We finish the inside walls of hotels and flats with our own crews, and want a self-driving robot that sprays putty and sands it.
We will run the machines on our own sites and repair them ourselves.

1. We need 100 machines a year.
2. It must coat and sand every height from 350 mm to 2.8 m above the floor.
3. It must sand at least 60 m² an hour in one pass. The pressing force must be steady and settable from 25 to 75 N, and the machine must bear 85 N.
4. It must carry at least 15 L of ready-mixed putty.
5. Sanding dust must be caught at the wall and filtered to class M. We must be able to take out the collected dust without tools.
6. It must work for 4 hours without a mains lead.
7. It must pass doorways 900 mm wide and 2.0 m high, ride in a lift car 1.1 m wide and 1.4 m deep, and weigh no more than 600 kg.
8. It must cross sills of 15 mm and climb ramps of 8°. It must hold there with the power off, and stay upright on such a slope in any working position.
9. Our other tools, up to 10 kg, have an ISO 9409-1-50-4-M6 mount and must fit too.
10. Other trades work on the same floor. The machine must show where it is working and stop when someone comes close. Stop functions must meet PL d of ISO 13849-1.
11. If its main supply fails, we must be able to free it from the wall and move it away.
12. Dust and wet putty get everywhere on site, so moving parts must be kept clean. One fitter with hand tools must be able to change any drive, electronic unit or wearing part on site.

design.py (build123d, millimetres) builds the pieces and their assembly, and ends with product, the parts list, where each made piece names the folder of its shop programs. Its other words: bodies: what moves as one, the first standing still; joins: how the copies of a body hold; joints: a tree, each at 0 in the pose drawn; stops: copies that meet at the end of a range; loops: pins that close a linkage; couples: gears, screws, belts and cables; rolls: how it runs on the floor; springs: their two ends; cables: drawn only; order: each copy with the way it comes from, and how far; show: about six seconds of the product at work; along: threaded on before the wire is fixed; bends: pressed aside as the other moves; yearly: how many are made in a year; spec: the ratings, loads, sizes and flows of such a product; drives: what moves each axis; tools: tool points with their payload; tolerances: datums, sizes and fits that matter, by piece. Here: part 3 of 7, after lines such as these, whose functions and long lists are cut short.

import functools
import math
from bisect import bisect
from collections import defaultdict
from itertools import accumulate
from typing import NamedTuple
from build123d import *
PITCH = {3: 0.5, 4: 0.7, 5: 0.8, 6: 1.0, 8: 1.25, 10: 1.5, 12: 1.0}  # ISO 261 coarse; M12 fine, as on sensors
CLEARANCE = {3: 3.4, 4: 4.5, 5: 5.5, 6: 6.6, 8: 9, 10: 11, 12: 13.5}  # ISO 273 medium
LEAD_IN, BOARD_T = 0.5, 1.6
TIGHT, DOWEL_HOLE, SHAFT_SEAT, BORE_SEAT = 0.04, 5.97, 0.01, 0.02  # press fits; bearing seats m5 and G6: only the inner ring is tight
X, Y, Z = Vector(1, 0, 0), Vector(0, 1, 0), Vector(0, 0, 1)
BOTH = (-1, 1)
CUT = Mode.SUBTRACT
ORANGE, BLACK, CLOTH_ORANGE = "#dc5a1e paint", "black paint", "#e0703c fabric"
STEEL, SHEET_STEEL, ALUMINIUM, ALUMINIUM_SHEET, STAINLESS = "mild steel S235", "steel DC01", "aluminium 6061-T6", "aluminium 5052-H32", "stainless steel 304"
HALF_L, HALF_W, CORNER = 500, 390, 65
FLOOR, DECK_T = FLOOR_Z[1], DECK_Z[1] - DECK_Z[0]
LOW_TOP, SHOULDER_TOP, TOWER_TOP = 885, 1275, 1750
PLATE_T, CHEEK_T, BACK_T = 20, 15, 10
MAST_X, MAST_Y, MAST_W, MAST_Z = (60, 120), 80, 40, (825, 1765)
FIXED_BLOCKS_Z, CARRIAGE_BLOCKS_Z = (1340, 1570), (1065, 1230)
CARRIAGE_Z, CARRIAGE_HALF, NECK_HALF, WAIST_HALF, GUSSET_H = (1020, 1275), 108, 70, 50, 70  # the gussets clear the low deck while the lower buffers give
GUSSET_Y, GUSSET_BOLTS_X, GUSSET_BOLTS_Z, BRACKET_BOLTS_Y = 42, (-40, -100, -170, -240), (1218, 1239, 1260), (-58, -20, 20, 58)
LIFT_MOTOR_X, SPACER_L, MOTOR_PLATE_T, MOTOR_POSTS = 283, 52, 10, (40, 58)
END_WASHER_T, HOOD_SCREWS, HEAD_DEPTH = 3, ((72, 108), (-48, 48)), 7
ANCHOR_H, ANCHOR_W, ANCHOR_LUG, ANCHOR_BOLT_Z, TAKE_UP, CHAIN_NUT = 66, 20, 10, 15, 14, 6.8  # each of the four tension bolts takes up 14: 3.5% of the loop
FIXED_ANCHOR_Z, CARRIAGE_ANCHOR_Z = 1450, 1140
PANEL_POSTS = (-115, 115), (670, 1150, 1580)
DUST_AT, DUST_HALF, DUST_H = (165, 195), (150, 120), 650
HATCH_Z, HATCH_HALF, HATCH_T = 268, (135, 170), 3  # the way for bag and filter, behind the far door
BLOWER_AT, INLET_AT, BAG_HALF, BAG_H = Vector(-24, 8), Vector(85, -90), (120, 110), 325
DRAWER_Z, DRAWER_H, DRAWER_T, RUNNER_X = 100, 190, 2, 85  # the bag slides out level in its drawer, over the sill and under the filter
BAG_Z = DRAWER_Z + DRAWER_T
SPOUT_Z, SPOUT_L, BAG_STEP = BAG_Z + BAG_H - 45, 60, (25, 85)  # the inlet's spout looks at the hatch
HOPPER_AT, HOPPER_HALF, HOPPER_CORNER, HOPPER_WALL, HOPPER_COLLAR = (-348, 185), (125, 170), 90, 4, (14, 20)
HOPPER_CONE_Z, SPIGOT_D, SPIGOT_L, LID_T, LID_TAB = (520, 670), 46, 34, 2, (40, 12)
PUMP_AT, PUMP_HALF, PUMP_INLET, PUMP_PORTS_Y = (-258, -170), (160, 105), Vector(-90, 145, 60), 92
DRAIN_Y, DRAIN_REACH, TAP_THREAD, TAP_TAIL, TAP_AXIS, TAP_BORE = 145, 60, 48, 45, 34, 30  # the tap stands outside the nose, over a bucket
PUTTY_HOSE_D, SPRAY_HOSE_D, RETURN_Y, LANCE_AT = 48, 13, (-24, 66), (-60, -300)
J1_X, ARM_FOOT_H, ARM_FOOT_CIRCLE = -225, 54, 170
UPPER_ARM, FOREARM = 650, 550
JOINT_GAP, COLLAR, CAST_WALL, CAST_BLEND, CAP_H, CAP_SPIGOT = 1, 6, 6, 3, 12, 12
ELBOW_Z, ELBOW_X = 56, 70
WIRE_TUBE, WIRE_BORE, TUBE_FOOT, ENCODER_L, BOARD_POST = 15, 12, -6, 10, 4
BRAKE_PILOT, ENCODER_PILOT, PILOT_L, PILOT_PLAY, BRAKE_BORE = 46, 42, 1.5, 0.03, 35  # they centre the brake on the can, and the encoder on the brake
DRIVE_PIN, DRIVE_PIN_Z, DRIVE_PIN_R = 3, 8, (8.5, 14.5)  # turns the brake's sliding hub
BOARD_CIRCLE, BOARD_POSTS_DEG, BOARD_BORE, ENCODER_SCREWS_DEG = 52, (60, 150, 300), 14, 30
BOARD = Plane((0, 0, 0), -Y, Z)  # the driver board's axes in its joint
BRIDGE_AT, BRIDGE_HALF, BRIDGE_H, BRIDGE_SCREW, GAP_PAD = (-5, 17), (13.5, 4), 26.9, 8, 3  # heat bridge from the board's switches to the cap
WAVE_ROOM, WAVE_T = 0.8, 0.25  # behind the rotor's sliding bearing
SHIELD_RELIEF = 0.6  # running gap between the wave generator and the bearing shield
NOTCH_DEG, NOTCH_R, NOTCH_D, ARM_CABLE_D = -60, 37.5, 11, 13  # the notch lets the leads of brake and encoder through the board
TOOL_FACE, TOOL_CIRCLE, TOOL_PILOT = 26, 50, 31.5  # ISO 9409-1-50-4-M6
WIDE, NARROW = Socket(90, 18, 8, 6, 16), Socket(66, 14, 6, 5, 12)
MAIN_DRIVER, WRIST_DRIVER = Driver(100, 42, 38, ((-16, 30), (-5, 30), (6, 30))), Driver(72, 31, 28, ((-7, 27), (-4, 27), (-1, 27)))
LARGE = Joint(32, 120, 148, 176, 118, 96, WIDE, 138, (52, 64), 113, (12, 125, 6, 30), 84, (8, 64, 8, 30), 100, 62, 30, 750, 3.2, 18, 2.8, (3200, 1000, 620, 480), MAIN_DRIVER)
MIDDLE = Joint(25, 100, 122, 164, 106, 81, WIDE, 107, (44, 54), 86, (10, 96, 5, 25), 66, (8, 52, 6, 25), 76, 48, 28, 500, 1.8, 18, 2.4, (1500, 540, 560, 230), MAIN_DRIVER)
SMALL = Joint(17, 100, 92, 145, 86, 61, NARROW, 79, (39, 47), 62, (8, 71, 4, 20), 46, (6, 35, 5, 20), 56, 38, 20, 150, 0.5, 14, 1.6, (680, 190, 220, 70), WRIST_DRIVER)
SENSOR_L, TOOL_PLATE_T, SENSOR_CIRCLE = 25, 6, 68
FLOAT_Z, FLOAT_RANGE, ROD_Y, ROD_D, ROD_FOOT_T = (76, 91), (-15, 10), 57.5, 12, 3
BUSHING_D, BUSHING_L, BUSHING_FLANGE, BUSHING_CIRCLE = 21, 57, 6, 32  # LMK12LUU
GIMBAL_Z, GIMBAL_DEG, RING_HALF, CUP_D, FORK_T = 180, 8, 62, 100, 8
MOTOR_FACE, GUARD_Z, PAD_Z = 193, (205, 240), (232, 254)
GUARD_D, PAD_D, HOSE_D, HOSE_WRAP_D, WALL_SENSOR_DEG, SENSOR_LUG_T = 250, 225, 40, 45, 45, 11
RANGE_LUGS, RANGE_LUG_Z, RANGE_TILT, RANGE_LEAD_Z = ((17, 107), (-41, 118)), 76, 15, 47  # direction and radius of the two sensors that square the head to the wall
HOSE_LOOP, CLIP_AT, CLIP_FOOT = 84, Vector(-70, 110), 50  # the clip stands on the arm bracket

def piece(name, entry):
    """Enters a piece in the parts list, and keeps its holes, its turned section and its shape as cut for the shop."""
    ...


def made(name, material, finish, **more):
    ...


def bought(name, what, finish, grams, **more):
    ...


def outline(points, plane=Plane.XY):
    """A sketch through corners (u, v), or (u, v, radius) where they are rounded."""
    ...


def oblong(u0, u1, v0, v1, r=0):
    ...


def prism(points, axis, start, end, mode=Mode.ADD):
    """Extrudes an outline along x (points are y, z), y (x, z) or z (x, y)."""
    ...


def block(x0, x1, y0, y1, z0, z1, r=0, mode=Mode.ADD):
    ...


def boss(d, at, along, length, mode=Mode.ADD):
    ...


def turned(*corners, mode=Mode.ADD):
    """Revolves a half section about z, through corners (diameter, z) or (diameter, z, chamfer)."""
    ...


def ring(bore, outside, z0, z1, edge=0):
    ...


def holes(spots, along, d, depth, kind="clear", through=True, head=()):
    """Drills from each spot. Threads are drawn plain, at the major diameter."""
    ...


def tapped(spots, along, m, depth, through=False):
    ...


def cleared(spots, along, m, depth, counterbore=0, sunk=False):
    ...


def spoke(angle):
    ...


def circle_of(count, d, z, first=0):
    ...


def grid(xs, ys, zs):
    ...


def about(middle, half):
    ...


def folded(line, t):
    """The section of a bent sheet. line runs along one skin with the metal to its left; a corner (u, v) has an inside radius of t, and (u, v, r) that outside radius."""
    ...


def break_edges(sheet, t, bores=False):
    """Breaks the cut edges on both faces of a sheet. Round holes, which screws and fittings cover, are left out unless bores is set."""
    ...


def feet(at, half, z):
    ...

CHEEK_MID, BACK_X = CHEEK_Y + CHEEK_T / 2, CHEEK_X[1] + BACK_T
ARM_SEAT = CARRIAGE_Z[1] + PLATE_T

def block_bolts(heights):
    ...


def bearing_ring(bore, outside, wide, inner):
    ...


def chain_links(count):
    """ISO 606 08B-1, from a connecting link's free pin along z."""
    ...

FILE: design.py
@bought("Connecting link", "roller chain connecting link 08B-1, with loose plate and spring clip", "blackened steel", 9)
def make_connecting_link():
    return chain_links(1)


def carriage_block_bolts(x):
    return grid(x, block_bolts(about(0, MAST_Y)), block_bolts(CARRIAGE_BLOCKS_Z))


@made("Carriage plate", ALUMINIUM, BLACK)
def make_carriage_plate():
    with BuildPart() as plate:
        prism(oblong(*about(0, CARRIAGE_HALF), *CARRIAGE_Z, 5), "x", 0, PLATE_T)
        cleared(carriage_block_bolts(0) + grid(0, 0, about(CARRIAGE_ANCHOR_Z, ANCHOR_BOLT_Z)), X, 6, PLATE_T, HEAD_DEPTH)
        cleared(grid(PLATE_T, about(0, GUSSET_Y), GUSSET_BOLTS_Z), -X, 8, PLATE_T, 9)
        tapped(grid(PLATE_T / 2, BRACKET_BOLTS_Y, CARRIAGE_Z[1]), -Z, 8, 16)
    return plate.part


@made("Bracket gusset", ALUMINIUM, BLACK)
def make_bracket_gusset():
    with BuildPart() as gusset:
        top = CARRIAGE_Z[1]
        prism([(0, top), (J1_X - 30, top), (J1_X - 30, top - 26, 8), (-180, top - 30, 20), (-35, top - GUSSET_H, 10), (0, top - GUSSET_H)], "y", *about(0, CHEEK_T / 2))
        tapped(grid(GUSSET_BOLTS_X, 0, top), -Z, 8, 16)
        tapped(grid(0, 0, GUSSET_BOLTS_Z), -X, 8, 16)
    return gusset.part


def bracket_bolts(z):
    return grid(PLATE_T / 2, BRACKET_BOLTS_Y, z) + grid(GUSSET_BOLTS_X, about(0, GUSSET_Y), z)


@made("Arm bracket", ALUMINIUM, BLACK)
def make_arm_bracket():
    with BuildPart() as bracket:
        side = [(PLATE_T, NECK_HALF), (0, NECK_HALF, 3), (0, WAIST_HALF, 7), (-48, WAIST_HALF, 8), (-60, NECK_HALF, 3), (J1_X + 100, NECK_HALF, 15), (J1_X + 60, 103, 20), (J1_X - 103, 103, 55)]
        prism(side + [(c[0], -c[1], *c[2:]) for c in side[::-1]], "z", CARRIAGE_Z[1], ARM_SEAT)
        cleared(bracket_bolts(ARM_SEAT), -Z, 8, PLATE_T, 9)
        holes([(J1_X, 0, ARM_SEAT)], -Z, 40, PLATE_T)
        tapped([CLIP_AT + Vector(0, -CLIP_FOOT, ARM_SEAT)], -Z, 6, 12)
        tapped([(J1_X - CLIP_FOOT, 0, ARM_SEAT)], -Z, 6, PLATE_T, True)
        tapped([p + X * J1_X for p in circle_of(4, ARM_FOOT_CIRCLE, ARM_SEAT, 45)], -Z, 10, PLATE_T, True)
        holes([(J1_X - ARM_FOOT_CIRCLE / 2, 0, ARM_SEAT)], -Z, DOWEL_HOLE, 9, "ream", False)
    return bracket.part


# ================================================================ Dust extractor and spray equipment
BASE_T, RIM_T, FRAME_T, DUST_WALL = 3, 5, 6, 2.5  # the walls bear the blower's 15 kPa
GASKET_T, GASKET_GAP, GASKET_HOLE = 3, 2, 10.4  # spacers in the foam's holes stop it at a third of squeeze
RIM_OUT, RIM_IN = 19, -10
RIM_SCREWS = [(x * (DUST_HALF[0] + 10), y * (DUST_HALF[1] + 10)) for x in (-1, 0, 1) for y in (-1, 0, 1) if x or y]  # outside the sealed room
HATCH_SCREWS = about(0, HATCH_HALF[0] + 13), about(HATCH_Z, 110)
BLOWER_CIRCLE, FILTER_L, FILTER_THREAD, INLET_H = 170, 210, 60, 45
LID_Z = DUST_H + RIM_T + GASKET_GAP


def half_wall(half, high, t):
    """Two sides of a box, with one bend."""
    prism(folded([(t - half[0], -half[1]), (half[0], -half[1]), (half[0], half[1])], t), "z", BASE_T, high)


def rim_block(beyond, t, mode=Mode.ADD):
    block(*about(0, DUST_HALF[0] + beyond), *about(0, DUST_HALF[1] + beyond), 0, t, 5, mode)


@made("Dust box base", STEEL, "grey paint")
def make_dust_box_base():
    with BuildPart() as base:
        block(*about(0, DUST_HALF[0] + 23), *about(0, DUST_HALF[1] + 5), 0, BASE_T, 5)
        cleared(feet((0, 0), DUST_HALF, 0), Z, 6, BASE_T)
    return base.part


@made("Dust box back", STEEL, "grey paint")
def make_dust_box_back():
    with BuildPart() as wall:
        half_wall(DUST_HALF, DUST_H, DUST_WALL)
    return wall.part


def hatch_outline(beyond, r):
    return oblong(*about(0, HATCH_HALF[0] + beyond), *about(HATCH_Z, HATCH_HALF[1] + beyond), r)


@made("Dust box front", STEEL, "grey paint")
def make_dust_box_front():
    with BuildPart() as wall:
        half_wall(DUST_HALF, DUST_H, DUST_WALL)
        prism(hatch_outline(0, 12), "y", -DUST_HALF[1], DUST_WALL - DUST_HALF[1], CUT)
    return wall.part


@made("Dust box rim", STEEL, "grey paint")
def make_dust_box_rim():
    with BuildPart() as rim:
        rim_block(RIM_OUT, RIM_T)
        rim_block(RIM_IN, RIM_T, CUT)
        tapped([(x, y, RIM_T) for x, y in RIM_SCREWS], -Z, 5, RIM_T, True)
    return rim.part


@made("Dust lid gasket", "foam", "black foam")
def make_dust_lid_gasket():
    with BuildPart() as gasket:
        rim_block(RIM_OUT, GASKET_T)
        rim_block(RIM_IN, GASKET_T, CUT)
        holes(RIM_SCREWS, Z, GASKET_HOLE, GASKET_T)
    return gasket.part


@bought("Gasket spacer", "spacer washer 5.3 x 10 x 2", "zinc steel", 1, material=STEEL)
def make_gasket_spacer():
    with BuildPart() as washer:
        ring(5.3, 10, 0, GASKET_GAP)
    return washer.part


@made("Dust lid", STEEL, "grey paint")
def make_dust_lid():
    with BuildPart() as lid:
        rim_block(RIM_OUT, RIM_T)
        boss(FILTER_THREAD + 2, BLOWER_AT, Z, RIM_T, CUT)
        boss(38.2, INLET_AT, Z, RIM_T, CUT)
        cleared([(x, y, 0) for x, y in RIM_SCREWS], Z, 5, RIM_T)
        tapped([p + BLOWER_AT for p in circle_of(6, BLOWER_CIRCLE, 0)], Z, 5, RIM_T, True)
    return lid.part


def mitred_tube(length):
    with BuildPart() as tube:
        ring(34, 38, -20, length)
        prism([(-25, -25), (25, 25), (25, -25)], "x", -20, 20, CUT)
    return tube.part


@made("Dust inlet", STEEL, "grey paint")
def make_dust_inlet():
    return mitred_tube(LID_Z + INLET_H - SPOUT_Z)


@made("Dust spout", STEEL, "grey paint")
def make_dust_spout():
    return mitred_tube(SPOUT_L)

@made("Drawer runner", STEEL, "grey paint")
def make_drawer_runner():
    with BuildPart() as runner:
        prism(oblong(*about(0, DUST_HALF[1] - DUST_WALL - 1), BASE_T, DRAWER_Z), "x", *about(0, BASE_T / 2))
        prism(oblong(-90, 90, 25, DRAWER_Z - 25, 10), "x", *about(0, BASE_T / 2), CUT)
    return runner.part


DRAWER_HALF = [half + 1 + DRAWER_T for half in BAG_HALF]


@made("Dust drawer", ALUMINIUM_SHEET, "aluminium")
def make_dust_drawer():
    with BuildPart() as drawer:
        x, y = DRAWER_HALF
        prism(folded([(-x, DRAWER_H), (-x, 0), (x, 0), (x, DRAWER_H)], DRAWER_T), "y", *about(0, y - DRAWER_T))
    return drawer.part


@made("Drawer end", ALUMINIUM_SHEET, "aluminium")
def make_drawer_end():
    with BuildPart() as end:
        prism(oblong(*about(0, DRAWER_HALF[0]), 0, DRAWER_H, 2 * DRAWER_T), "y", *about(0, DRAWER_T / 2))
        prism(oblong(-50, 50, DRAWER_H - 55, DRAWER_H - 25, 12), "y", *about(0, DRAWER_T / 2), CUT)  # grip
    return end.part


@bought("Dust bag", "fleece dust bag 16 L, class M, with a rubber collar for a 38 tube", "white fabric", 150, material="fabric")
def make_dust_bag():
    with BuildPart() as bag:  # takes the dust ahead of the cartridge; its collar leaves the spout as the drawer is pulled
        collar = INLET_AT + Vector(0, BAG_STEP[0], SPOUT_Z - BAG_Z)
        for wall, mode in ((0, Mode.ADD), (1, CUT)):
            y, top, step = BAG_HALF[1] - wall, BAG_H - wall, (collar.Y + wall, BAG_H - BAG_STEP[1] - wall)
            prism([(-y, wall, 15 - wall), (y, wall, 15 - wall), (y, top, 15 - wall), (step[0], top), step, (-y, step[1], 15 - wall)], "x", *about(0, BAG_HALF[0] - wall), mode)
        boss(60, collar, -Y, 5)
        boss(38, collar + Y, -Y, 6, CUT)
    return bag.part


def hatch_plate(t, window, d, kind="clear"):
    with BuildPart() as plate:
        prism(hatch_outline(23, 8), "y", 0, t)
        if window:
            prism(hatch_outline(3, 15), "y", 0, t, CUT)
        holes(hatch_screws(0), Y, d, t, kind)
    return plate.part


def hatch_screws(y):
    return grid(HATCH_SCREWS[0], y, HATCH_SCREWS[1])


@made("Hatch frame", STEEL, "grey paint")
def make_hatch_frame():
    return hatch_plate(FRAME_T, True, 5, "tap")  # its holes lie outside the weld that seals it


@made("Hatch gasket", "foam", "black foam")
def make_hatch_gasket():
    return hatch_plate(GASKET_T, True, GASKET_HOLE)


@made("Dust hatch", STEEL, "grey paint")
def make_dust_hatch():
    return hatch_plate(HATCH_T, False, CLEARANCE[5])


@bought("Wing screw", "wing screw DIN 316, M5 x 10, with nylon patch", "zinc steel", 7, material=STEEL, threads=[{"male": True, "d": 5, "pitch": PITCH[5], "from": [0, 0, 0], "to": [0, 0, -10]}])
def make_wing_screw():
    with BuildPart() as screw:
        turned((0, -10), (5, -10, LEAD_IN), (5, 0), (11, 0), (8, 6), (0, 6))
        prism([(-4, 1), (4, 1), (13, 6, 2), (11, 12, 2), (0, 5), (-11, 12, 2), (-13, 6, 2)], "y", -1.2, 1.2)
    return screw.part


def filter_thread(male):
    return [{"male": male, "d": FILTER_THREAD, "pitch": 4, "from": [0, 0, -RIM_T], "to": [0, 0, -RIM_T - 16]}]  # Rd 60 x 4


@bought("Blower", "brushless centrifugal suction blower 48 V 500 W with its own drive, control input, pressure switch and outlet filter", "aluminium", 2600, threads=filter_thread(True))
def make_blower():
    with BuildPart() as blower:
        neck = [(48, -RIM_T - 16), (FILTER_THREAD, -RIM_T - 16, 1), (FILTER_THREAD, 0)]
        turned(*neck, (182, 0), (182, 6), (146, 6), (146, 70, 8), (120, 70), (120, 120, 4), (90, 120), (90, 165, 5), (0, 165), (0, 40), (48, 40))
        cleared(circle_of(6, BLOWER_CIRCLE, 0), Z, 5, 6)
    return blower.part


@bought("Filter cartridge", "pleated polyester filter cartridge 150 x 210, class M, spin-on Rd 60 x 4 with gasket", "white plastic", 600, threads=filter_thread(False))
def make_filter_cartridge():
    with BuildPart() as cartridge:  # unscrews by hand through the hatch
        prism([((150 - 18 * (k % 2)) / 2 * spoke(7.5 * k).X, (150 - 18 * (k % 2)) / 2 * spoke(7.5 * k).Y) for k in range(48)], "z", -RIM_T - FILTER_L, -RIM_T - 20)
        ring(FILTER_THREAD, 150, -RIM_T - 20, -RIM_T)
        boss(100, (0, 0, -RIM_T - 20), -Z, FILTER_L - 30, CUT)
    return cartridge.part


def hose_end(stub, hose):
    """A cuff that reaches 20 over a stub, whose end is at z = 0, with the band and worm of its clip."""
    with BuildPart() as cuff:
        turned((stub, -20, 1), (hose + 6, -20), (hose + 6, 15, 1), (hose, 15), (hose, 0), (stub, 0))
        ring(hose + 5, hose + 7.5, -15, -6)
        boss(8, (hose / 2 + 6, -9, -10.5), Y, 18)
    return cuff.part


@bought("Suction cuff", "hose cuff 38 for a 40 hose, with worm-drive clip", "black plastic", 35)
def make_suction_cuff():
    return hose_end(38, HOSE_D)


@bought("Putty cuff", "hose cuff 38 for a 48 hose, with worm-drive clip", "black plastic", 40)
def make_putty_cuff():
    return hose_end(38, PUTTY_HOSE_D)


def hopper_plan(beyond):
    return oblong(*about(0, HOPPER_HALF[0] + beyond), *about(0, HOPPER_HALF[1] + beyond), HOPPER_CORNER + beyond)


def hopper_form(wall=0, beyond=0):
    """The solid within the hopper's outside, or within its wall; beyond lengthens collar and spigot."""
    (low, high), (out, rise) = (z + 0.35 * wall for z in HOPPER_CONE_Z), HOPPER_COLLAR
    with BuildPart(mode=Mode.PRIVATE) as form:
        knee = outline(hopper_plan(-5 - wall), Plane.XY.offset(high))
        with BuildSketch(Plane.XY.offset(low), mode=Mode.PRIVATE) as neck:
            Circle(SPIGOT_D / 2 - wall)
        loft([neck.sketch, knee], ruled=True)
        loft([knee, outline(hopper_plan(-wall), Plane.XY.offset(LOW_TOP + wall))], ruled=True)
        prism(hopper_plan(out - wall), "z", LOW_TOP + wall, LOW_TOP + rise + beyond)
        boss(SPIGOT_D - 2 * wall, Z * low, -Z, low - HOPPER_CONE_Z[0] + SPIGOT_L + beyond)
        level = lambda k: form.faces().filter_by(Plane.XY).sort_by(Axis.Z)[k]
        fillet(level(1).outer_wire().edges(), 6 - wall)
        fillet(level(1).inner_wires()[0].edges(), 1.5 + wall)
        if beyond:
            fillet(level(0).edges() + level(-1).edges(), 6)
    return form.part


@made("Putty hopper", "HDPE", "light grey plastic")
def make_putty_hopper():
    with BuildPart() as hopper:  # hangs in the deck by its collar, open to a hand and a hose, and drains to its lowest point
        add(hopper_form())
        add(hopper_form(HOPPER_WALL), mode=CUT)
    return hopper.part


@made("Hopper lid", STAINLESS, "stainless steel")
def make_hopper_lid():
    with BuildPart() as lid:  # lies on the rim, between four tabs
        prism(hopper_plan(HOPPER_COLLAR[0]), "z", 0, LID_T)
        for half, axis in zip(HOPPER_HALF, "yx"):
            out = half + HOPPER_COLLAR[0] + 2 * LID_T + 0.5
            prism(folded([(out, -LID_TAB[1]), (out, LID_T), (-out, LID_T), (-out, -LID_TAB[1])], LID_T), axis, *about(0, LID_TAB[0] / 2))
        boss(30, Y * (RETURN_Y[1] - HOPPER_AT[1]), Z, LID_T, CUT)  # for the return hose, a finger and air
        break_edges(lid, LID_T, bores=True)
    return lid.part


ELBOW_RISE, ELBOW_REACH = HOPPER_CONE_Z[0] - SPIGOT_L - FLOOR - PUMP_INLET.Z, 82
TAP = Plane((-HALF_L, DRAIN_Y, FLOOR + PUMP_INLET.Z), -Y, -X)


@bought("Outlet elbow", "hopper elbow 46 to 38 with rubber socket, toggle clip and a 38 drain branch", "black plastic", 260)
def make_outlet_elbow():
    with BuildPart() as elbow:
        branch = Y * (DRAIN_Y - HOPPER_AT[1])
        boss(SPIGOT_D + 12, Z * -28, Z, ELBOW_RISE + 52)
        boss(38, Y * -ELBOW_REACH, Y, ELBOW_REACH)
        boss(38, branch, -X, DRAIN_REACH)
        block(-21, 21, *about(branch.Y, 21), -21, 21, 4)
        ring(SPIGOT_D + 10, SPIGOT_D + 14, ELBOW_RISE + 6, ELBOW_RISE + 18)
        turned((0, -17), (38, -17), (38, ELBOW_RISE - 4), (SPIGOT_D, ELBOW_RISE - 4), (SPIGOT_D, ELBOW_RISE + 24), (0, ELBOW_RISE + 24), mode=CUT)
        boss(33, Y * -ELBOW_REACH, Y, ELBOW_REACH, CUT)
        boss(32, branch, -X, DRAIN_REACH, CUT)
    return elbow.part


STRAINER = "hopper strainer, 30 mesh stainless basket 60 x 110 with a rubber foot for a 38 outlet and a lifting rod"


@bought("Hopper strainer", STRAINER, "stainless steel", 220)
def make_hopper_strainer():
    with BuildPart() as basket:  # comes out from above, even of a full hopper; the mesh in its windows is left off
        turned((33, -20), (34.5, -20), (34.5, 10), (60, 35), (60, 145), (6, 145), (6, 350), (0, 350), (0, 143.5), (57, 143.5), (57, 35), (33, 11))
        for way in "xy":
            prism(oblong(-18, 18, 42, 136, 4), way, -31, 31, CUT)
        boss(8, (-35, 0, 350), X, 70)
    return basket.part


@bought("Strainer foot", STRAINER, "black rubber", 5, material="rubber EPDM")
def make_strainer_foot():
    with BuildPart() as foot:
        d = SPIGOT_D - 2 * HOPPER_WALL - 0.5  # the outlet guides it, and its shoulder seats in the hopper's cone
        turned((34.5, -20), (d, -20, 1), (d, 3), (d + 4, 3), (d + 4, 8), (34.5, 8))
    return foot.part


DRAIN_TAP = "bulkhead plug tap DN 30, PP with PTFE seat, quarter turn, with a 38 hose tail and a spout that looks down"


@bought("Drain tap", DRAIN_TAP, "black plastic", 190, threads=[{"male": True, "d": TAP_THREAD, "pitch": 2, "from": [0, 0, 0], "to": [0, 0, -16]}])
def make_drain_tap():
    with BuildPart() as body:
        axis = Z * TAP_AXIS
        turned((0, -TAP_TAIL), (38, -TAP_TAIL, 1), (38, -16), (TAP_THREAD, -16, 1), (TAP_THREAD, 0), (62, 0), (62, 4), (44, 4), (44, TAP_AXIS), (0, TAP_AXIS))
        boss(56, axis - Y * 28, Y, 56)
        boss(40, axis, -Y, 55)
        for d, start, length in ((46.1, -22.05, 44.1), (32, -55, 40), (14.1, 0, 28)):
            boss(d, axis + Y * start, Y, length, CUT)
        boss(TAP_BORE, axis, -Z, TAP_AXIS + TAP_TAIL, CUT)
    return body.part


@bought("Tap plug", DRAIN_TAP, "red plastic", 70)
def make_tap_plug():
    with BuildPart() as plug:
        axis = Z * TAP_AXIS
        boss(46, axis - Y * 22, Y, 44)
        boss(14, axis, Y, 32)
        block(-9, 75, 30, 38, *about(TAP_AXIS, 8), 3)
        boss(32, axis + Y * 16, -Y, 40, CUT)
        boss(TAP_BORE, axis, -X, 25, CUT)
    return plug.part


@bought("Tap nut", "back nut M48 x 2", "black plastic", 12, threads=[{"male": False, "d": TAP_THREAD, "pitch": 2, "from": [0, 0, 0], "to": [0, 0, -10]}])
def make_tap_nut():
    with BuildPart() as nut:
        prism([(p.X, p.Y) for p in circle_of(6, 66, 0, 30)], "z", -10, 0)
        boss(TAP_THREAD, (0, 0, 0), -Z, 10, CUT)
    return nut.part


@bought("Spray pump", "airless piston pump 20 MPa 4 L/min with 48 V 1100 W motor, drive with control input and dry-run stop, pressure sensor, relief valve and normally open dump valve", "blue paint", 22000)
def make_spray_pump():
    with BuildPart() as pump:
        ports = Vector(PUMP_INLET.X, PUMP_PORTS_Y, PUMP_INLET.Z)
        block(-185, 185, -75, 75, 0, BASE_T, 8)
        block(*about(ports.X, 60), -65, 65, BASE_T, 210, 20)  # crank case
        boss(125, (-30, 0, 110), X, 175)  # motor
        block(20, 110, -45, 45, BASE_T, 200, 6)  # drive
        boss(64, PUMP_INLET - Y * 25, -Y, 60)  # the cylinder lies below the hopper, which floods it
        boss(38, PUMP_INLET, -Y, 25)
        for way in (X, Z):  # outlet; return from the dump valve
            boss(22, ports, way, 50)
        cleared(feet((0, 0), PUMP_HALF, 0), Z, 6, BASE_T)
    return pump.part


# ================================================================ Electrics
# On both plates x runs across, y up, and z toward the end doors. Units: places, half width, half height, depth. Each stands within a door's opening
PLATE_X, GEAR_T = BACK_X + SPACER_L, 4
POWER_Y, POWER_HALF, POWER_Z, POWER_DEPTH = 146, 66, (440, 925), 30
HARNESS_Z, HARNESS_SCREWS = (890, 1290, 1560), (112, 127)
CONTROL_UNITS = {
    "Computer": ([(-30, 1620)], 70, 45, 60), "Router": ([(75, 1630)], 24, 35, 70),
    "Safety controller": ([(-95, 1480)], 25, 50, 110), "Converter": ([(-20, 1480)], 32, 50, 110), "Base controller": ([(65, 1480)], 35, 50, 60),
    "Charge fuse": ([(95, 1355)], 14, 25, 40), "Control fuse": ([(-95, 1355)], 14, 25, 40),
    "Rescue battery": ([(118, 1470)], 14, 45, 110), "Rescue converter": ([(118, 1640)], 12, 25, 60), "Release diodes": ([(122, 1355)], 10, 25, 50), "Tool terminals": ([(-122, 1355)], 10, 25, 60),
    "Charge relay": ([(42, 1150)], 16, 25, 50), "Brake relay": ([(84, 1150)], 18, 25, 70),
    "Servo drive": ([(50, 785), (104, 785), (50, 1000)], 22, 70, 100), "Disc drive": ([(104, 1000)], 22, 70, 80),
}
POWER_UNITS = {
    "Arm controller": ([(0, 795)], 58, 110, 65), "Contactor": ([(-29, 612), (29, 612)], 24, 30, 65),
    "Main fuse": ([(-38, 500)], 16, 35, 40), "Terminal block": ([(22, 500)], 32, 35, 45),
}
UNITS = CONTROL_UNITS | POWER_UNITS
IO_AT, IO_HALF, IO_HOLES, STANDOFF = (0, 1350), (60, 40), ((-55, 55), (-35, 35)), 10
IO_PLUGS = [(-40, 28), (0, 30), (-36, -30), (-12, -30), (12, -30), (36, -30), (44, -8)]  # supply, control, lamps, projectors, sounder, gun valve, its safety contact


def ears(name, z):
    spots, _, half, _ = UNITS[name]
    return [Vector(x, y + s * (half + 7), z) for x, y in spots for s in BOTH]


@made("Electrical plate", "galvanised steel DX51D", "zinc steel")
def make_electrical_plate():
    with BuildPart() as plate:
        block(-135, 135, PANEL_POSTS[1][0] - 20, 1690, -GEAR_T, 0, 8)
        block(-95, 5, 700, 1260, -GEAR_T, 0, 20, CUT)
        cleared(grid(*PANEL_POSTS, 0), -Z, 6, GEAR_T)
        tapped([p for name in CONTROL_UNITS for p in ears(name, 0)] + grid(HARNESS_SCREWS, HARNESS_Z, 0), -Z, 4, GEAR_T, True)
        holes([p + Vector(IO_AT) for p in grid(*IO_HOLES, 0)], -Z, 4.2, GEAR_T, "ream")
    return plate.part


@made("Power plate", STEEL, "grey paint")
def make_power_plate():
    with BuildPart() as plate:  # a channel, welded to the dust box behind the lower door
        prism(folded([(POWER_HALF, -POWER_DEPTH), (POWER_HALF, 0), (-POWER_HALF, 0), (-POWER_HALF, -POWER_DEPTH)], GEAR_T), "y", *POWER_Z)
        tapped([p for name in POWER_UNITS for p in ears(name, 0)], -Z, 4, GEAR_T, True)
    return plate.part


@made("Harness bracket", "galvanised steel DX51D", "zinc steel")
def make_harness_bracket():
    with BuildPart() as bracket:
        prism(folded([(104, 0), (150, 0), (150, 114), (212, 114)], GEAR_T), "y", -15, 15)
        cleared(grid(HARNESS_SCREWS, 0, 0), Z, 4, GEAR_T)
    return bracket.part


def cased_unit(name, fins=False):
    _, wide, half, deep = UNITS[name]
    with BuildPart() as unit:
        block(-wide, wide, -half, half, 0, deep, 3)
        block(-12, 12, -half - 13, half + 13, 0, 4, 4)
        block(5 - wide, wide - 5, 6 - half, 22 - half, deep, deep + 8, 1)  # row of keyed sockets
        for x in range(8 - wide, wide - 8, 10) if fins else ():
            block(x, x + 5, 30 - half, half, deep - 8, deep, mode=CUT)
        cleared(grid(0, about(0, half + 7), 0), Z, 4, 4)
    return unit.part


@bought("Computer", "fanless computer 24 V 40 W", BLACK, 1500)
def make_computer():
    return cased_unit("Computer", True)


@bought("Router", "wireless router with Ethernet switch 24 V 6 W", "dark grey plastic", 350)
def make_router():
    return cased_unit("Router")


@bought("Safety controller", "safety controller 24 V 5 W, two channels, PL d, with speed monitor, delayed outputs and relay contacts", "yellow plastic", 400)
def make_safety_controller():
    return cased_unit("Safety controller")


@bought("Converter", "DC converter 48 V to 24 V 10 A", "aluminium", 900)
def make_converter():
    return cased_unit("Converter", True)


@bought("Base controller", "base controller 24 V 10 W with inertial unit, tilt, temperature and humidity sensors", "dark grey paint", 600)
def make_base_controller():
    return cased_unit("Base controller")


@bought("Arm controller", "arm controller 48 V 60 A, 100 A peak, with CAN FD master, safe stop input and brake chopper", "grey paint", 2500)
def make_arm_controller():
    return cased_unit("Arm controller", True)


@bought("Servo drive", "servo drive 48 V 20 A, 60 A peak, with safe torque off, brake output and a dynamic brake that a jumper turns on", "black plastic", 800)
def make_servo_drive():
    return cased_unit("Servo drive", True)


@bought("Disc drive", "brushless drive 48 V 20 A with Hall and thermistor inputs and safe torque off", "black plastic", 600)
def make_disc_drive():
    return cased_unit("Disc drive", True)


@bought("Contactor", "DC contactor 150 A, 24 V coil, with precharge resistor and mirror contact", "black plastic", 450)
def make_contactor():
    return cased_unit("Contactor")


@bought("Charge relay", "DC relay 60 V 60 A, 24 V coil", "black plastic", 150)
def make_charge_relay():
    return cased_unit("Charge relay")


@bought("Brake relay", "three-pole changeover relay 20 A, 24 V coil, force-guided, with three 1 ohm braking resistors on its resting contacts", "black plastic", 300)
def make_brake_relay():
    return cased_unit("Brake relay")


@bought("Main fuse", "fuse 125 A 80 V in its holder", "black plastic", 150)
def make_main_fuse():
    return cased_unit("Main fuse")


@bought("Charge fuse", "fuse 50 A 80 V in its holder", "black plastic", 80)
def make_charge_fuse():
    return cased_unit("Charge fuse")


@bought("Control fuse", "fuse 10 A 80 V in its holder", "black plastic", 60)
def make_control_fuse():
    return cased_unit("Control fuse")


@bought("Terminal block", "two-pole fused distribution block 150 A", "grey plastic", 400)
def make_terminal_block():
    return cased_unit("Terminal block")


@bought("Tool terminals", "plug-in signal terminal block, 16 ways, 60 V 4 A", "grey plastic", 70)
def make_tool_terminals():
    return cased_unit("Tool terminals")


@bought("Rescue battery", "DC UPS module 24 V 3 A, LiFePO4 1.5 Ah, with charger, fuse, BMS protection and thermistor", "dark grey plastic", 480)
def make_rescue_battery():
    return cased_unit("Rescue battery")


@bought("Rescue converter", "DC converter 24 V to 48 V 0.3 A", "grey plastic", 80)
def make_rescue_converter():
    return cased_unit("Rescue converter")


@bought("Release diodes", "diode module, eight diodes 100 V 3 A in pairs", "grey plastic", 50)
def make_release_diodes():
    return cased_unit("Release diodes")


@piece("Standoff", {"bought": "STANDOFF M3x10"})
def make_standoff():
    with BuildPart() as standoff:
        ring(3, 4.2, 0, STANDOFF)
    return standoff.part


@made("IO board", "FR4", "green")
def make_io_board():
    with BuildPart() as board:
        block(*about(0, IO_HALF[0]), *about(0, IO_HALF[1]), 0, BOARD_T)
        holes(grid(*IO_HOLES, 0), Z, 3.2, BOARD_T)
    return board.part


# ================================================================ Arm joints
def radial(socket, face):
    """Where a socket's screws cross its axis, and the ways they come from. The socket opens along the z of face."""
    return face.origin - face.z_dir * (socket.depth / 2), [face.from_local_coords(p) - face.origin for p in circle_of(socket.count, 2, 0, 180 / socket.count)]


def cut_socket(socket, face):
    cutter = revolve(outline([(0, 0), (socket.d / 2 + LEAD_IN, 0), (socket.d / 2, -LEAD_IN), (socket.d / 2, -socket.depth), (0, -socket.depth)], Plane.XZ), Axis.Z, mode=Mode.PRIVATE)
    add(face * cutter, mode=CUT)
    socket_holes(socket, face)


def socket_holes(socket, face):
    middle, ways = radial(socket, face)
    for way in ways:
        cleared([middle + way * (socket.d / 2 + CAST_WALL)], -way, socket.m, CAST_WALL + 0.3, sunk=True)


def spigot_holes(socket, face, wall=None):
    middle, ways = radial(socket, face)
    for way in ways:
        tapped([middle + way * (socket.d / 2)], -way, socket.m, wall + 0.3 if wall else socket.screw - CAST_WALL + 2, bool(wall))


def port(j):
    return Plane((j.port_x, 0, j.port_z), Z, X)


def cap_screws(j, d):
    return [(spoke(a) * (d / 2) + Z * (j.length - 4), spoke(a)) for a in (60, 180, 310)]  # uneven, so that the cap goes on one way only


def bridge_screws(z):
    return [BOARD.from_local_coords(p) for p in grid(about(BRIDGE_AT[0], BRIDGE_SCREW), BRIDGE_AT[1], z)]


def board_posts(z, frame=BOARD):
    return [frame.from_local_coords(spoke(a) * (BOARD_CIRCLE / 2) + Z * z) for a in BOARD_POSTS_DEG]


def housing(j):
    with BuildPart() as casting:
        boss(j.barrel, (0, 0, 0), Z, j.length)
        boss(j.socket.d + 2 * CAST_WALL, (0, 0, j.port_z), X, j.port_x)
        fillet(casting.edges().filter_by(GeomType.BSPLINE), CAST_BLEND)
        room, front, rear, mouth = j.barrel - 2 * CAST_WALL, j.gear + 0.2, j.barrel - 8, j.length - CAP_SPIGOT - 1
        turned((0, 0), (front + 1, 0), (front, LEAD_IN), (front, j.seat_z), (j.can + 1, j.seat_z), (j.can + 1, j.web_z), (room, j.web_z, 2), (room, mouth), (rear, mouth),
               (rear, j.length - LEAD_IN), (rear + 1, j.length), (0, j.length), mode=CUT)
        boss(j.socket.d - 20, (0, 0, j.port_z), X, j.port_x, CUT)
        cut_socket(j.socket, port(j))
        tapped(circle_of(*j.bolts[:2], j.seat_z), Z, j.bolts[2], j.web_z - j.seat_z, True)
        holes([spoke(j.lead_deg) * (j.can / 2 + 2.5) + Z * j.seat_z], Z, j.lead_hole, j.web_z - j.seat_z)  # the motor's leads pass here as the cartridge goes in
        for at, way in cap_screws(j, j.barrel):
            cleared([at], -way, 3, 4.2, sunk=True)
    return casting.part


def joint_cap(j):
    with BuildPart() as cap:
        spigot, z0, top = j.barrel - 8.1, j.length - CAP_SPIGOT, j.length + CAP_H
        turned((j.barrel - 17, z0), (spigot, z0, LEAD_IN), (spigot, z0 + 1.5), (j.barrel - 11.2, z0 + 1.5), (j.barrel - 11.2, z0 + 4.2), (spigot, z0 + 4.2), (spigot, j.length),
               (j.barrel, j.length), (j.barrel, top, 7), (0, top), (0, top - 2.5), (j.barrel - 17, top - 2.5, 1))
        for at, way in cap_screws(j, spigot):
            tapped([at], -way, 3, 4.6, True)
        if j is not SMALL:
            cleared(bridge_screws(top), -Z, 3, 2.5, sunk=True)
    return cap.part


def cap_ring(j):
    with BuildPart() as seal:
        Torus((j.barrel - 9.6) / 2, 1)
    return seal.part


def output_flange(j):
    with BuildPart() as flange:
        end, collar = -JOINT_GAP - j.socket.depth + 0.5, j.gear - 8
        turned((WIRE_TUBE, end, 1), (j.socket.d - 0.08, end, 1), (j.socket.d - 0.08, -JOINT_GAP), (collar, -JOINT_GAP), (collar, COLLAR + 1.5, LEAD_IN), (j.output, COLLAR + 1.5, 0.3), (j.output, COLLAR), (WIRE_TUBE, COLLAR, LEAD_IN))
        count, d, m, _ = j.output_bolts
        cleared(circle_of(count, d, end), Z, m, COLLAR - end, m + 1)
        spigot_holes(j.socket, Plane.XY.offset(-JOINT_GAP))
    return flange.part


def lip_seal(j):
    with BuildPart() as seal:
        turned((j.gear - 5, 1), (j.gear + 0.4, 1), (j.gear + 0.4, 6, 0.3), (j.gear - 5, 6), (j.gear - 9, 4), (j.gear - 9, 3))  # as free: the lip lies 0.5 into its collar
    return seal.part


def reducer(j):
    with BuildPart() as unit:
        front, back = j.gear_z
        turned((j.output, COLLAR + 2), (j.nose, COLLAR + 2, 1), (j.nose, front), (j.gear, front), (j.gear, back), (j.stator + 1.96, back), (j.stator + 1.96, back + 4, LEAD_IN),
               (j.air_gap, back + 4), (j.air_gap, front + 2), (j.output + 8, front + 2), (j.output + 8, COLLAR + 5), (j.output, COLLAR + 5))
        cleared(circle_of(*j.bolts[:2], front), Z, j.bolts[2], back - front)
    return unit.part


def flexspline(j):
    with BuildPart() as output:
        end = j.gear_z[0] + 1.95
        turned((WIRE_TUBE + 3, COLLAR), (j.output - 0.05, COLLAR, 0.3), (j.output - 0.05, COLLAR + 5.05), (j.output + 7.95, COLLAR + 5.05), (j.output + 7.95, end), (WIRE_TUBE + 3, end))
        count, d, m, _ = j.output_bolts
        tapped(circle_of(count, d, COLLAR), Z, m, 2 * m + 1 if m > 5 else 8)
    return output.part


def wave_generator(j):
    with BuildPart() as plug:
        ring(21 - TIGHT, j.air_gap - 1, j.gear_z[0] + 2.5, j.gear_z[1] + 4, LEAD_IN)
    return plug.part


def motor_can(j):
    with BuildPart() as can:
        z0, end, seat, pilot, lip = j.gear_z[1], j.stator_z + j.stack, 37 + BORE_SEAT, BRAKE_PILOT - PILOT_PLAY, j.wall_z + 7 + WAVE_ROOM
        turned((j.stator + 2, z0, LEAD_IN), (j.gear, z0), (j.gear, j.seat_z, LEAD_IN), (j.can, j.seat_z), (j.can, j.brake_z, LEAD_IN), (pilot, j.brake_z), (pilot, j.brake_z + PILOT_L, 0.3), (33, j.brake_z + PILOT_L),
               (33, lip), (seat, lip), (seat, j.wall_z, LEAD_IN), (j.stator - 4, j.wall_z), (j.stator - 4, end), (j.stator, end), (j.stator, z0 + 13, 0.3), (j.stator + 2, z0 + 13))
        cleared(circle_of(*j.bolts[:2], z0), Z, j.bolts[2], j.seat_z - z0)
        tapped(circle_of(3, j.brake_circle, j.brake_z), -Z, 3, 5.5)
        holes([spoke(j.lead_deg) * (j.can / 2) + Z * j.lead_z], -spoke(j.lead_deg), j.lead_hole, j.can / 2 - j.winding_r, through=False)  # the leads of motor and thermistor leave behind the stator
    return can.part


def bearing_shield(j):
    with BuildPart() as shield:
        z0, d, seat, relief = j.gear_z[1] + 4, j.stator + 1.96, 37 + BORE_SEAT, j.air_gap + 1
        turned((33, z0 + SHIELD_RELIEF), (relief, z0 + SHIELD_RELIEF), (relief, z0), (d, z0, 0.3), (d, z0 + 9, 0.3), (seat, z0 + 9, LEAD_IN), (seat, z0 + 2), (33, z0 + 2))
    return shield.part


def rotor_shaft(j):
    with BuildPart() as shaft:
        z0, z1, end, seat = j.gear_z[0] + 3, j.gear_z[1] + 4, j.encoder_z + 5, 25 + SHAFT_SEAT
        turned((17, z0), (21, z0, LEAD_IN), (21, z1), (seat, z1, LEAD_IN), (seat, z1 + 9), (28, z1 + 9, 0.3), (28, j.wall_z, 0.3), (seat, j.wall_z), (seat, end, LEAD_IN),
               (21 + BORE_SEAT, end, 0.3), (21 + BORE_SEAT, end - 4), (19.5, end - 4), (19.5, end - 5), (17, end - 5))
        holes([(seat / 2, 0, j.brake_z + DRIVE_PIN_Z)], -X, DRIVE_PIN - 0.02, 4.2, "ream")
    return shaft.part


def wire_tube(j):
    with BuildPart() as tube:
        ring(WIRE_BORE, WIRE_TUBE - 0.04, TUBE_FOOT, j.encoder_z + ENCODER_L, 0.3)
    return tube.part


def stator(j):
    with BuildPart() as winding:
        ring(j.air_gap + 0.5, j.stator - 0.04, j.stator_z, j.stator_z + j.stack, LEAD_IN)
    return winding.part


def rotor(j):
    with BuildPart() as magnets:
        ring(28.04, j.air_gap - 0.5, j.stator_z, j.stator_z + j.stack, LEAD_IN)
    return magnets.part


def brake(j):
    with BuildPart() as magnet:
        z0, z1, d, recess = j.brake_z, j.encoder_z, j.brake_circle + 9, PILOT_L + 0.3
        turned((BRAKE_BORE, z0 + recess), (BRAKE_PILOT, z0 + recess), (BRAKE_PILOT, z0, 0.5), (d, z0), (d, z1, LEAD_IN), (ENCODER_PILOT, z1, 0.3), (ENCODER_PILOT, z1 - recess), (BRAKE_BORE, z1 - recess),
               (BRAKE_BORE, z0 + 6), (45, z0 + 6), (45, z0 + 3), (BRAKE_BORE, z0 + 3))
        holes(circle_of(3, j.brake_circle, z1), -Z, CLEARANCE[3], j.brake_l, head=(6.2, 6.5))
        tapped(circle_of(3, BOARD_CIRCLE, z1, ENCODER_SCREWS_DEG), -Z, 3, 6)
    return magnet.part


def brake_disc(j):
    with BuildPart() as disc:  # its hub slides on by hand, and lies between the bearing and the encoder ring
        bore, hub, end = 25.06, BRAKE_BORE - 1, j.brake_l + 0.9
        turned((bore, -2, LEAD_IN), (28.5, -2), (31, 0), (31, 2), (hub, 2), (hub, 3.1), (43.8, 3.1), (43.8, 5.9), (hub, 5.9), (hub, end), (bore, end))
        block(0, DRIVE_PIN_R[1] + 0.3, *about(0, DRIVE_PIN / 2 + 0.02), -2, end, mode=CUT)
    return disc.part


def reducer_name(j):
    return f"strain wave reducer size {j.size}, {j.ratio}:1, hollow, with crossed roller output bearing"


def motor_name(j):
    return f"frameless servo motor {j.stator} x {j.stack}, 48 V {j.watts} W"


def brake_name(j):
    return f"spring-applied brake {j.brake} N m, 48 V 6 W, with keyed hub"


@made("Housing 32", "aluminium A356", "light grey paint")
def make_housing_32():
    return housing(LARGE)


@made("Joint cap 32", ALUMINIUM, "aluminium")
def make_joint_cap_32():
    return joint_cap(LARGE)


@made("Output flange 32", ALUMINIUM, "aluminium")
def make_output_flange_32():
    return output_flange(LARGE)


@made("Motor can 32", ALUMINIUM, "aluminium")
def make_motor_can_32():
    return motor_can(LARGE)


@made("Bearing shield 32", ALUMINIUM, "aluminium")
def make_bearing_shield_32():
    return bearing_shield(LARGE)


@made("Rotor shaft 32", "steel C45", "blackened steel")
def make_rotor_shaft_32():
    return rotor_shaft(LARGE)


@made("Wire tube 32", ALUMINIUM, "aluminium")
def make_wire_tube_32():
    return wire_tube(LARGE)


@bought("Reducer 32", reducer_name(LARGE), "steel", round(0.6 * LARGE.grams[0]))
def make_reducer_32():
    return reducer(LARGE)


@bought("Flexspline 32", reducer_name(LARGE), "steel", round(0.33 * LARGE.grams[0]))
def make_flexspline_32():
    return flexspline(LARGE)


@bought("Wave generator 32", reducer_name(LARGE), "steel", round(0.07 * LARGE.grams[0]))
def make_wave_generator_32():
    return wave_generator(LARGE)


@bought("Stator 32", motor_name(LARGE), "copper", LARGE.grams[1])
def make_stator_32():
    return stator(LARGE)


@bought("Rotor 32", motor_name(LARGE), "steel", LARGE.grams[3])
def make_rotor_32():
    return rotor(LARGE)


@bought("Brake 32", brake_name(LARGE), "blackened steel", LARGE.grams[2] - 40)
def make_brake_32():
    return brake(LARGE)


@bought("Brake disc 32", brake_name(LARGE), "steel", 40)
def make_brake_disc_32():
    return brake_disc(LARGE)


@bought("Lip seal 32", f"rotary lip seal NBR {LARGE.gear - 8} x {LARGE.gear} x 5", "black rubber", LARGE.size // 2, material="rubber NBR")
def make_lip_seal_32():
    return lip_seal(LARGE)


@bought("Cap ring 32", f"O-ring NBR {LARGE.barrel - 12} x 2", "black rubber", 2, material="rubber NBR")
def make_cap_ring_32():
    return cap_ring(LARGE)


@made("Housing 25", "aluminium A356", "light grey paint")
def make_housing_25():
    return housing(MIDDLE)


@made("Joint cap 25", ALUMINIUM, "aluminium")
def make_joint_cap_25():
    return joint_cap(MIDDLE)


@made("Output flange 25", ALUMINIUM, "aluminium")
def make_output_flange_25():
    return output_flange(MIDDLE)


@made("Motor can 25", ALUMINIUM, "aluminium")
def make_motor_can_25():
    return motor_can(MIDDLE)


@made("Bearing shield 25", ALUMINIUM, "aluminium")
def make_bearing_shield_25():
    return bearing_shield(MIDDLE)


@made("Rotor shaft 25", "steel C45", "blackened steel")
def make_rotor_shaft_25():
    return rotor_shaft(MIDDLE)


@made("Wire tube 25", ALUMINIUM, "aluminium")
def make_wire_tube_25():
    return wire_tube(MIDDLE)


@bought("Reducer 25", reducer_name(MIDDLE), "steel", round(0.6 * MIDDLE.grams[0]))
def make_reducer_25():
    return reducer(MIDDLE)


@bought("Flexspline 25", reducer_name(MIDDLE), "steel", round(0.33 * MIDDLE.grams[0]))
def make_flexspline_25():
    return flexspline(MIDDLE)


@bought("Wave generator 25", reducer_name(MIDDLE), "steel", round(0.07 * MIDDLE.grams[0]))
def make_wave_generator_25():
    return wave_generator(MIDDLE)


@bought("Stator 25", motor_name(MIDDLE), "copper", MIDDLE.grams[1])
def make_stator_25():
    return stator(MIDDLE)


@bought("Rotor 25", motor_name(MIDDLE), "steel", MIDDLE.grams[3])
def make_rotor_25():
    return rotor(MIDDLE)


@bought("Brake 25", brake_name(MIDDLE), "blackened steel", MIDDLE.grams[2] - 40)
def make_brake_25():
    return brake(MIDDLE)


@bought("Brake disc 25", brake_name(MIDDLE), "steel", 40)
def make_brake_disc_25():
    return brake_disc(MIDDLE)


@bought("Lip seal 25", f"rotary lip seal NBR {MIDDLE.gear - 8} x {MIDDLE.gear} x 5", "black rubber", MIDDLE.size // 2, material="rubber NBR")
def make_lip_seal_25():
    return lip_seal(MIDDLE)


@bought("Cap ring 25", f"O-ring NBR {MIDDLE.barrel - 12} x 2", "black rubber", 2, material="rubber NBR")
def make_cap_ring_25():
    return cap_ring(MIDDLE)


@made("Housing 17", "aluminium A356", "light grey paint")
def make_housing_17():
    return housing(SMALL)


@made("Joint cap 17", ALUMINIUM, "aluminium")
def make_joint_cap_17():
    return joint_cap(SMALL)


@made("Output flange 17", ALUMINIUM, "aluminium")
def make_output_flange_17():
    return output_flange(SMALL)


@made("Motor can 17", ALUMINIUM, "aluminium")
def make_motor_can_17():
    return motor_can(SMALL)


@made("Bearing shield 17", ALUMINIUM, "aluminium")
def make_bearing_shield_17():
    return bearing_shield(SMALL)


@made("Rotor shaft 17", "steel C45", "blackened steel")
def make_rotor_shaft_17():
    return rotor_shaft(SMALL)


@made("Wire tube 17", ALUMINIUM, "aluminium")
def make_wire_tube_17():
    return wire_tube(SMALL)


@bought("Reducer 17", reducer_name(SMALL), "steel", round(0.6 * SMALL.grams[0]))
def make_reducer_17():
    return reducer(SMALL)


@bought("Flexspline 17", reducer_name(SMALL), "steel", round(0.33 * SMALL.grams[0]))
def make_flexspline_17():
    return flexspline(SMALL)


@bought("Wave generator 17", reducer_name(SMALL), "steel", round(0.07 * SMALL.grams[0]))
def make_wave_generator_17():
    return wave_generator(SMALL)


@bought("Stator 17", motor_name(SMALL), "copper", SMALL.grams[1])
def make_stator_17():
    return stator(SMALL)


@bought("Rotor 17", motor_name(SMALL), "steel", SMALL.grams[3])
def make_rotor_17():
    return rotor(SMALL)


@bought("Brake 17", brake_name(SMALL), "blackened steel", SMALL.grams[2] - 40)
def make_brake_17():
    return brake(SMALL)


@bought("Brake disc 17", brake_name(SMALL), "steel", 40)
def make_brake_disc_17():
    return brake_disc(SMALL)


@bought("Lip seal 17", f"rotary lip seal NBR {SMALL.gear - 8} x {SMALL.gear} x 5", "black rubber", SMALL.size // 2, material="rubber NBR")
def make_lip_seal_17():
    return lip_seal(SMALL)


@bought("Cap ring 17", f"O-ring NBR {SMALL.barrel - 12} x 2", "black rubber", 2, material="rubber NBR")
def make_cap_ring_17():
    return cap_ring(SMALL)


ROTOR_BEARING = "sealed ball bearing 6805-2RS C3, 25 x 37 x 7"


@bought("Bearing 6805 inner", ROTOR_BEARING, "steel", 8)
def make_bearing_6805_inner():
    return bearing_ring(25, 28.8, 7, True)


@bought("Bearing 6805 outer", ROTOR_BEARING, "steel", 14)
def make_bearing_6805_outer():
    return bearing_ring(28.9, 37, 7, False)

@bought("Wave washer", "wave spring washer 32 x 36.6 x 0.25, 1.6 free, 40 N at 0.8", "blackened steel", 0.5, material="spring steel", flexible=True)
def make_wave_washer():
    with BuildPart() as washer:
        crests = [(x, -0.1 if k % 2 else WAVE_ROOM + 0.1 - WAVE_T) for k, x in enumerate((-19, -12, 0, 12, 19))]
        ring(32, 36.6, -1, 2)
        prism(crests + [(x, z + WAVE_T) for x, z in crests[::-1]], "y", -19, 19, Mode.INTERSECT)
    return washer.part


TUBE_BEARING = "shielded ball bearing 6702-ZZ, 15 x 21 x 4"  # centres the wire tube next to its encoder ring


@bought("Bearing 6702 inner", TUBE_BEARING, "steel", 1.3)
def make_bearing_6702_inner():
    return bearing_ring(WIRE_TUBE, 16.8, 4, True)


@bought("Bearing 6702 outer", TUBE_BEARING, "steel", 2.2)
def make_bearing_6702_outer():
    return bearing_ring(16.9, 21, 4, False)


ENCODER = "dual magnetic ring encoder 3.3 V: motor 17 bit, absolute output 19 bit"


@bought("Encoder head", ENCODER, "black plastic", 25)
def make_encoder_head():
    with BuildPart() as head:  # on its own pilot and screws, so that it keeps its zero when the board is changed
        turned((36, -PILOT_L), (ENCODER_PILOT - PILOT_PLAY, -PILOT_L, 0.3), (ENCODER_PILOT - PILOT_PLAY, 0), (60, 0), (60, ENCODER_L), (36, ENCODER_L))
        for p in board_posts(ENCODER_L):
            boss(6, p, Z, BOARD_POST)  # brass posts
        tapped(board_posts(ENCODER_L + BOARD_POST), -Z, 3, 8)
        holes(circle_of(3, BOARD_CIRCLE, ENCODER_L, ENCODER_SCREWS_DEG), -Z, CLEARANCE[3], ENCODER_L, head=(6.2, 3.3))
    return head.part


@bought("Motor encoder ring", ENCODER, "steel", 12)
def make_motor_encoder_ring():
    with BuildPart() as track:
        ring(25.04, 35, 1, 5)
    return track.part


@bought("Output encoder ring", ENCODER, "steel", 18)
def make_output_encoder_ring():
    with BuildPart() as track:
        ring(WIRE_TUBE, 35, 6, ENCODER_L)
    return track.part


@made("Heat bridge", ALUMINIUM, "aluminium")
def make_heat_bridge():
    with BuildPart() as bridge:
        block(*about(0, BRIDGE_HALF[0]), *about(0, BRIDGE_HALF[1]), 0, BRIDGE_H)
        tapped(grid(about(0, BRIDGE_SCREW), 0, BRIDGE_H), -Z, 3, 7)
    return bridge.part


@bought("Thermal pad", "thermal pad 27 x 8 x 3, 6 W/mK", "grey rubber", 2, material="silicone")
def make_thermal_pad():
    with BuildPart() as pad:
        block(*about(0, BRIDGE_HALF[0]), *about(0, BRIDGE_HALF[1]), -GAP_PAD, 0)
    return pad.part


def driver_board(driver):
    with BuildPart() as board:
        ring(BOARD_BORE, driver.d, 0, BOARD_T)
        block(-driver.d, driver.d, driver.flat, driver.d, 0, BOARD_T, mode=CUT)
        boss(NOTCH_D, spoke(NOTCH_DEG) * NOTCH_R, Z, BOARD_T, CUT)
        holes(board_posts(0, Plane.XY), Z, 3.2, BOARD_T)
    return board.part


@made("Driver board", "FR4", "green")
def make_driver_board():
    return driver_board(MAIN_DRIVER)


@made("Wrist driver board", "FR4", "green")
def make_wrist_driver_board():
    return driver_board(WRIST_DRIVER)


BUS_CORE_D, SIGNAL_CORE_D = 4.2, 3.4  # 6 mm2 cores, 200 C insulation; the signal lead holds the CAN pair and the brake release lines
CORES = {1: Vector(1.3, -2.25), 0: Vector(-2.6, 0), -1: Vector(1.3, 2.25)}  # where plus, the signal lead and minus lie in a wire tube


@bought("Core grommet", "slit strain-relief grommet for a 14 hole, grips three leads of 3 to 4.5", "black rubber", 1, material="silicone")
def make_core_grommet():
    with BuildPart() as grip:  # holds the cores still and in the tube's middle, so that no twist reaches their lugs
        d = BOARD_BORE
        turned((0, -1.5), (d - 1, -1.5), (d + 1.2, -0.4), (d + 1.2, 0), (d, 0), (d, BOARD_T), (d + 2, BOARD_T), (d + 2, BOARD_T + 5, 1), (0, BOARD_T + 5))
        for core, p in CORES.items():
            boss(BUS_CORE_D if core else SIGNAL_CORE_D, p - Z * 2, Z, 10, CUT)
    return grip.part


@bought("Edge bush", "flanged PTFE edge bush 10.8 x 12 x 7, with a round mouth", "white plastic", 0.4, material="PTFE")
def make_edge_bush():
    with BuildPart() as bush:
        r = WIRE_BORE / 2 + TIGHT / 2
        revolve(outline([(5.4, -6, 0.3), (r, -6, 0.2), (r, 0), (7, 0), (7, 1.2), (5.4, 1.2, 1.1)], Plane.XZ), Axis.Z)
    return bush.part


@piece("Drive pin", {"bought": "ISO2338 3x6"})
def make_drive_pin():
    with BuildPart() as pin:
        ring(0, DRIVE_PIN, 0, DRIVE_PIN_R[1] - DRIVE_PIN_R[0], 0.3)
    return pin.part


# ================================================================ Arm links
UPPER_TUBE_L = UPPER_ARM - LARGE.port_x - MIDDLE.port_x + 2 * WIDE.depth
FORE_TUBE_L = FOREARM - ELBOW_X - SMALL.port_x + 2 * NARROW.depth
ELBOW_MOUTH, ELBOW_PORT = Plane((0, 0, 0), X, -Z), Plane((ELBOW_X, 0, ELBOW_Z), Z, X)
ELBOW_TOP, ARM_FOOT_T = ELBOW_Z + 48, 12


@made("Arm foot", ALUMINIUM, "aluminium")
def make_arm_foot():
    with BuildPart() as foot:
        neck, floor = WIDE.d + 2 * CAST_WALL, ARM_FOOT_H - WIDE.depth
        turned((76, 0), (196, 0, 1), (196, ARM_FOOT_T, 1), (neck, ARM_FOOT_T, 14), (neck, ARM_FOOT_H, LEAD_IN), (WIDE.d, ARM_FOOT_H, LEAD_IN), (WIDE.d, floor), (76, floor))
        socket_holes(WIDE, Plane.XY.offset(ARM_FOOT_H))
        cleared(circle_of(4, ARM_FOOT_CIRCLE, 0, 45), Z, 10, ARM_FOOT_T)
        holes([(-ARM_FOOT_CIRCLE / 2, 0, 0)], Z, 6.05, ARM_FOOT_T, "ream")
    return foot.part


def arm_tube(socket, length, bore, waist):
    with BuildPart() as tube:
        d, land = socket.d - 0.08, socket.depth + 12
        turned((bore, 0), (d, 0, 1), (d, land), (waist, land + 18), (waist, length - land - 18), (d, length - land), (d, length, 1), (bore, length))
        for face in (Plane.XY.offset(socket.depth), Plane((0, 0, length - socket.depth), X, -Z)):
            spigot_holes(socket, face, (socket.d - bore) / 2)
    return tube.part


@made("Upper arm tube", ALUMINIUM, "aluminium")
def make_upper_arm_tube():
    return arm_tube(WIDE, UPPER_TUBE_L, 72, 80)


@made("Forearm tube", ALUMINIUM, "aluminium")
def make_forearm_tube():
    return arm_tube(NARROW, FORE_TUBE_L, 52, 58)


def elbow_barrel(wall, z0):
    r, top = WIDE.d / 2 + CAST_WALL - wall, ELBOW_TOP - min(wall, CAST_WALL)
    return outline([(0, z0), (r, z0), (r, top, 8), (0, top + 3)], Plane.XZ)


@made("Elbow", "aluminium A356", "light grey paint")
def make_elbow():
    with BuildPart() as elbow:
        revolve(elbow_barrel(0, 0), Axis.Z)
        boss(NARROW.d + 2 * CAST_WALL, (0, 0, ELBOW_Z), X, ELBOW_X)
        revolve(elbow_barrel(CAST_WALL + 2.5, 0), Axis.Z, mode=CUT)
        boss(NARROW.d - 12, (0, 0, ELBOW_Z), X, ELBOW_X, CUT)
        cut_socket(WIDE, ELBOW_MOUTH)
        cut_socket(NARROW, ELBOW_PORT)
    return elbow.part


@made("Tool flange", ALUMINIUM, "aluminium")
def make_tool_flange():
    with BuildPart() as flange:  # ISO 9409-1-50-4-M6
        d, floor = NARROW.d + 2 * CAST_WALL, NARROW.depth - TOOL_FACE
        turned((NARROW.d, -TOOL_FACE, LEAD_IN), (d, -TOOL_FACE, LEAD_IN), (d, -5, 1), (63, -5), (63, 0, LEAD_IN), (TOOL_PILOT, 0, LEAD_IN), (TOOL_PILOT, floor), (NARROW.d, floor))
        socket_holes(NARROW, Plane((0, 0, -TOOL_FACE), X, -Z))
        tapped(circle_of(4, TOOL_CIRCLE, 0, 45), -Z, 6, -floor, True)
        holes([(0, TOOL_CIRCLE / 2, 0)], -Z, DOWEL_HOLE, -floor, "ream")
    return flange.part


# ================================================================ Sanding head
PLATE_FACE, FORK_X = SENSOR_L + TOOL_PLATE_T, RING_HALF + 0.2
SENSOR_LUG = Plane(spoke(WALL_SENSOR_DEG) * (GUARD_D / 2 + 14) + Z * (GUARD_Z[1] - 12), spoke(WALL_SENSOR_DEG - 90), Z)
FIXED_LUGS = [Plane(spoke(a) * r + Z * RANGE_LUG_Z, spoke(a - 90), Z + spoke(a) * math.tan(math.radians(RANGE_TILT))) for a, r in RANGE_LUGS]  # they look past the guard
BUSHING_Z = FLOAT_Z[0] - BUSHING_FLANGE
ROD_Z = PLATE_FACE + ROD_FOOT_T, BUSHING_Z + BUSHING_L + FLOAT_RANGE[1]
FLOAT_SPRING = {"wire": 1.6, "outer": 22, "active_coils": 6, "free_length": 54, "fitted_length": BUSHING_Z - ROD_Z[0], "ends": "closed"}


def sensor_screws(lug):
    return [lug.from_local_coords((x, 0, SENSOR_LUG_T)) for x in (-10, 10)]


def sensor_holes(lug):
    boss(9, lug.origin, lug.z_dir, SENSOR_LUG_T, CUT)
    cleared(sensor_screws(lug), -lug.z_dir, 3, SENSOR_LUG_T)


@bought("Force sensor", "six-axis force sensor 500 N, 48 V 2 W, CAN, ISO 9409-1-50-4-M6", BLACK, 350)
def make_force_sensor():
    with BuildPart() as sensor:
        turned((0, -4), (TOOL_PILOT - 0.04, -4, LEAD_IN), (TOOL_PILOT - 0.04, 0), (80, 0, 1), (80, SENSOR_L, 1), (24.96, SENSOR_L), (24.96, SENSOR_L + 4, LEAD_IN), (0, SENSOR_L + 4))
        cleared(circle_of(4, TOOL_CIRCLE, SENSOR_L, 45), -Z, 6, SENSOR_L, 10)
        tapped(circle_of(4, SENSOR_CIRCLE, SENSOR_L), -Z, 5, 12)
        holes([(0, TOOL_CIRCLE / 2, 0)], Z, 6.05, 7, through=False)
    return sensor.part
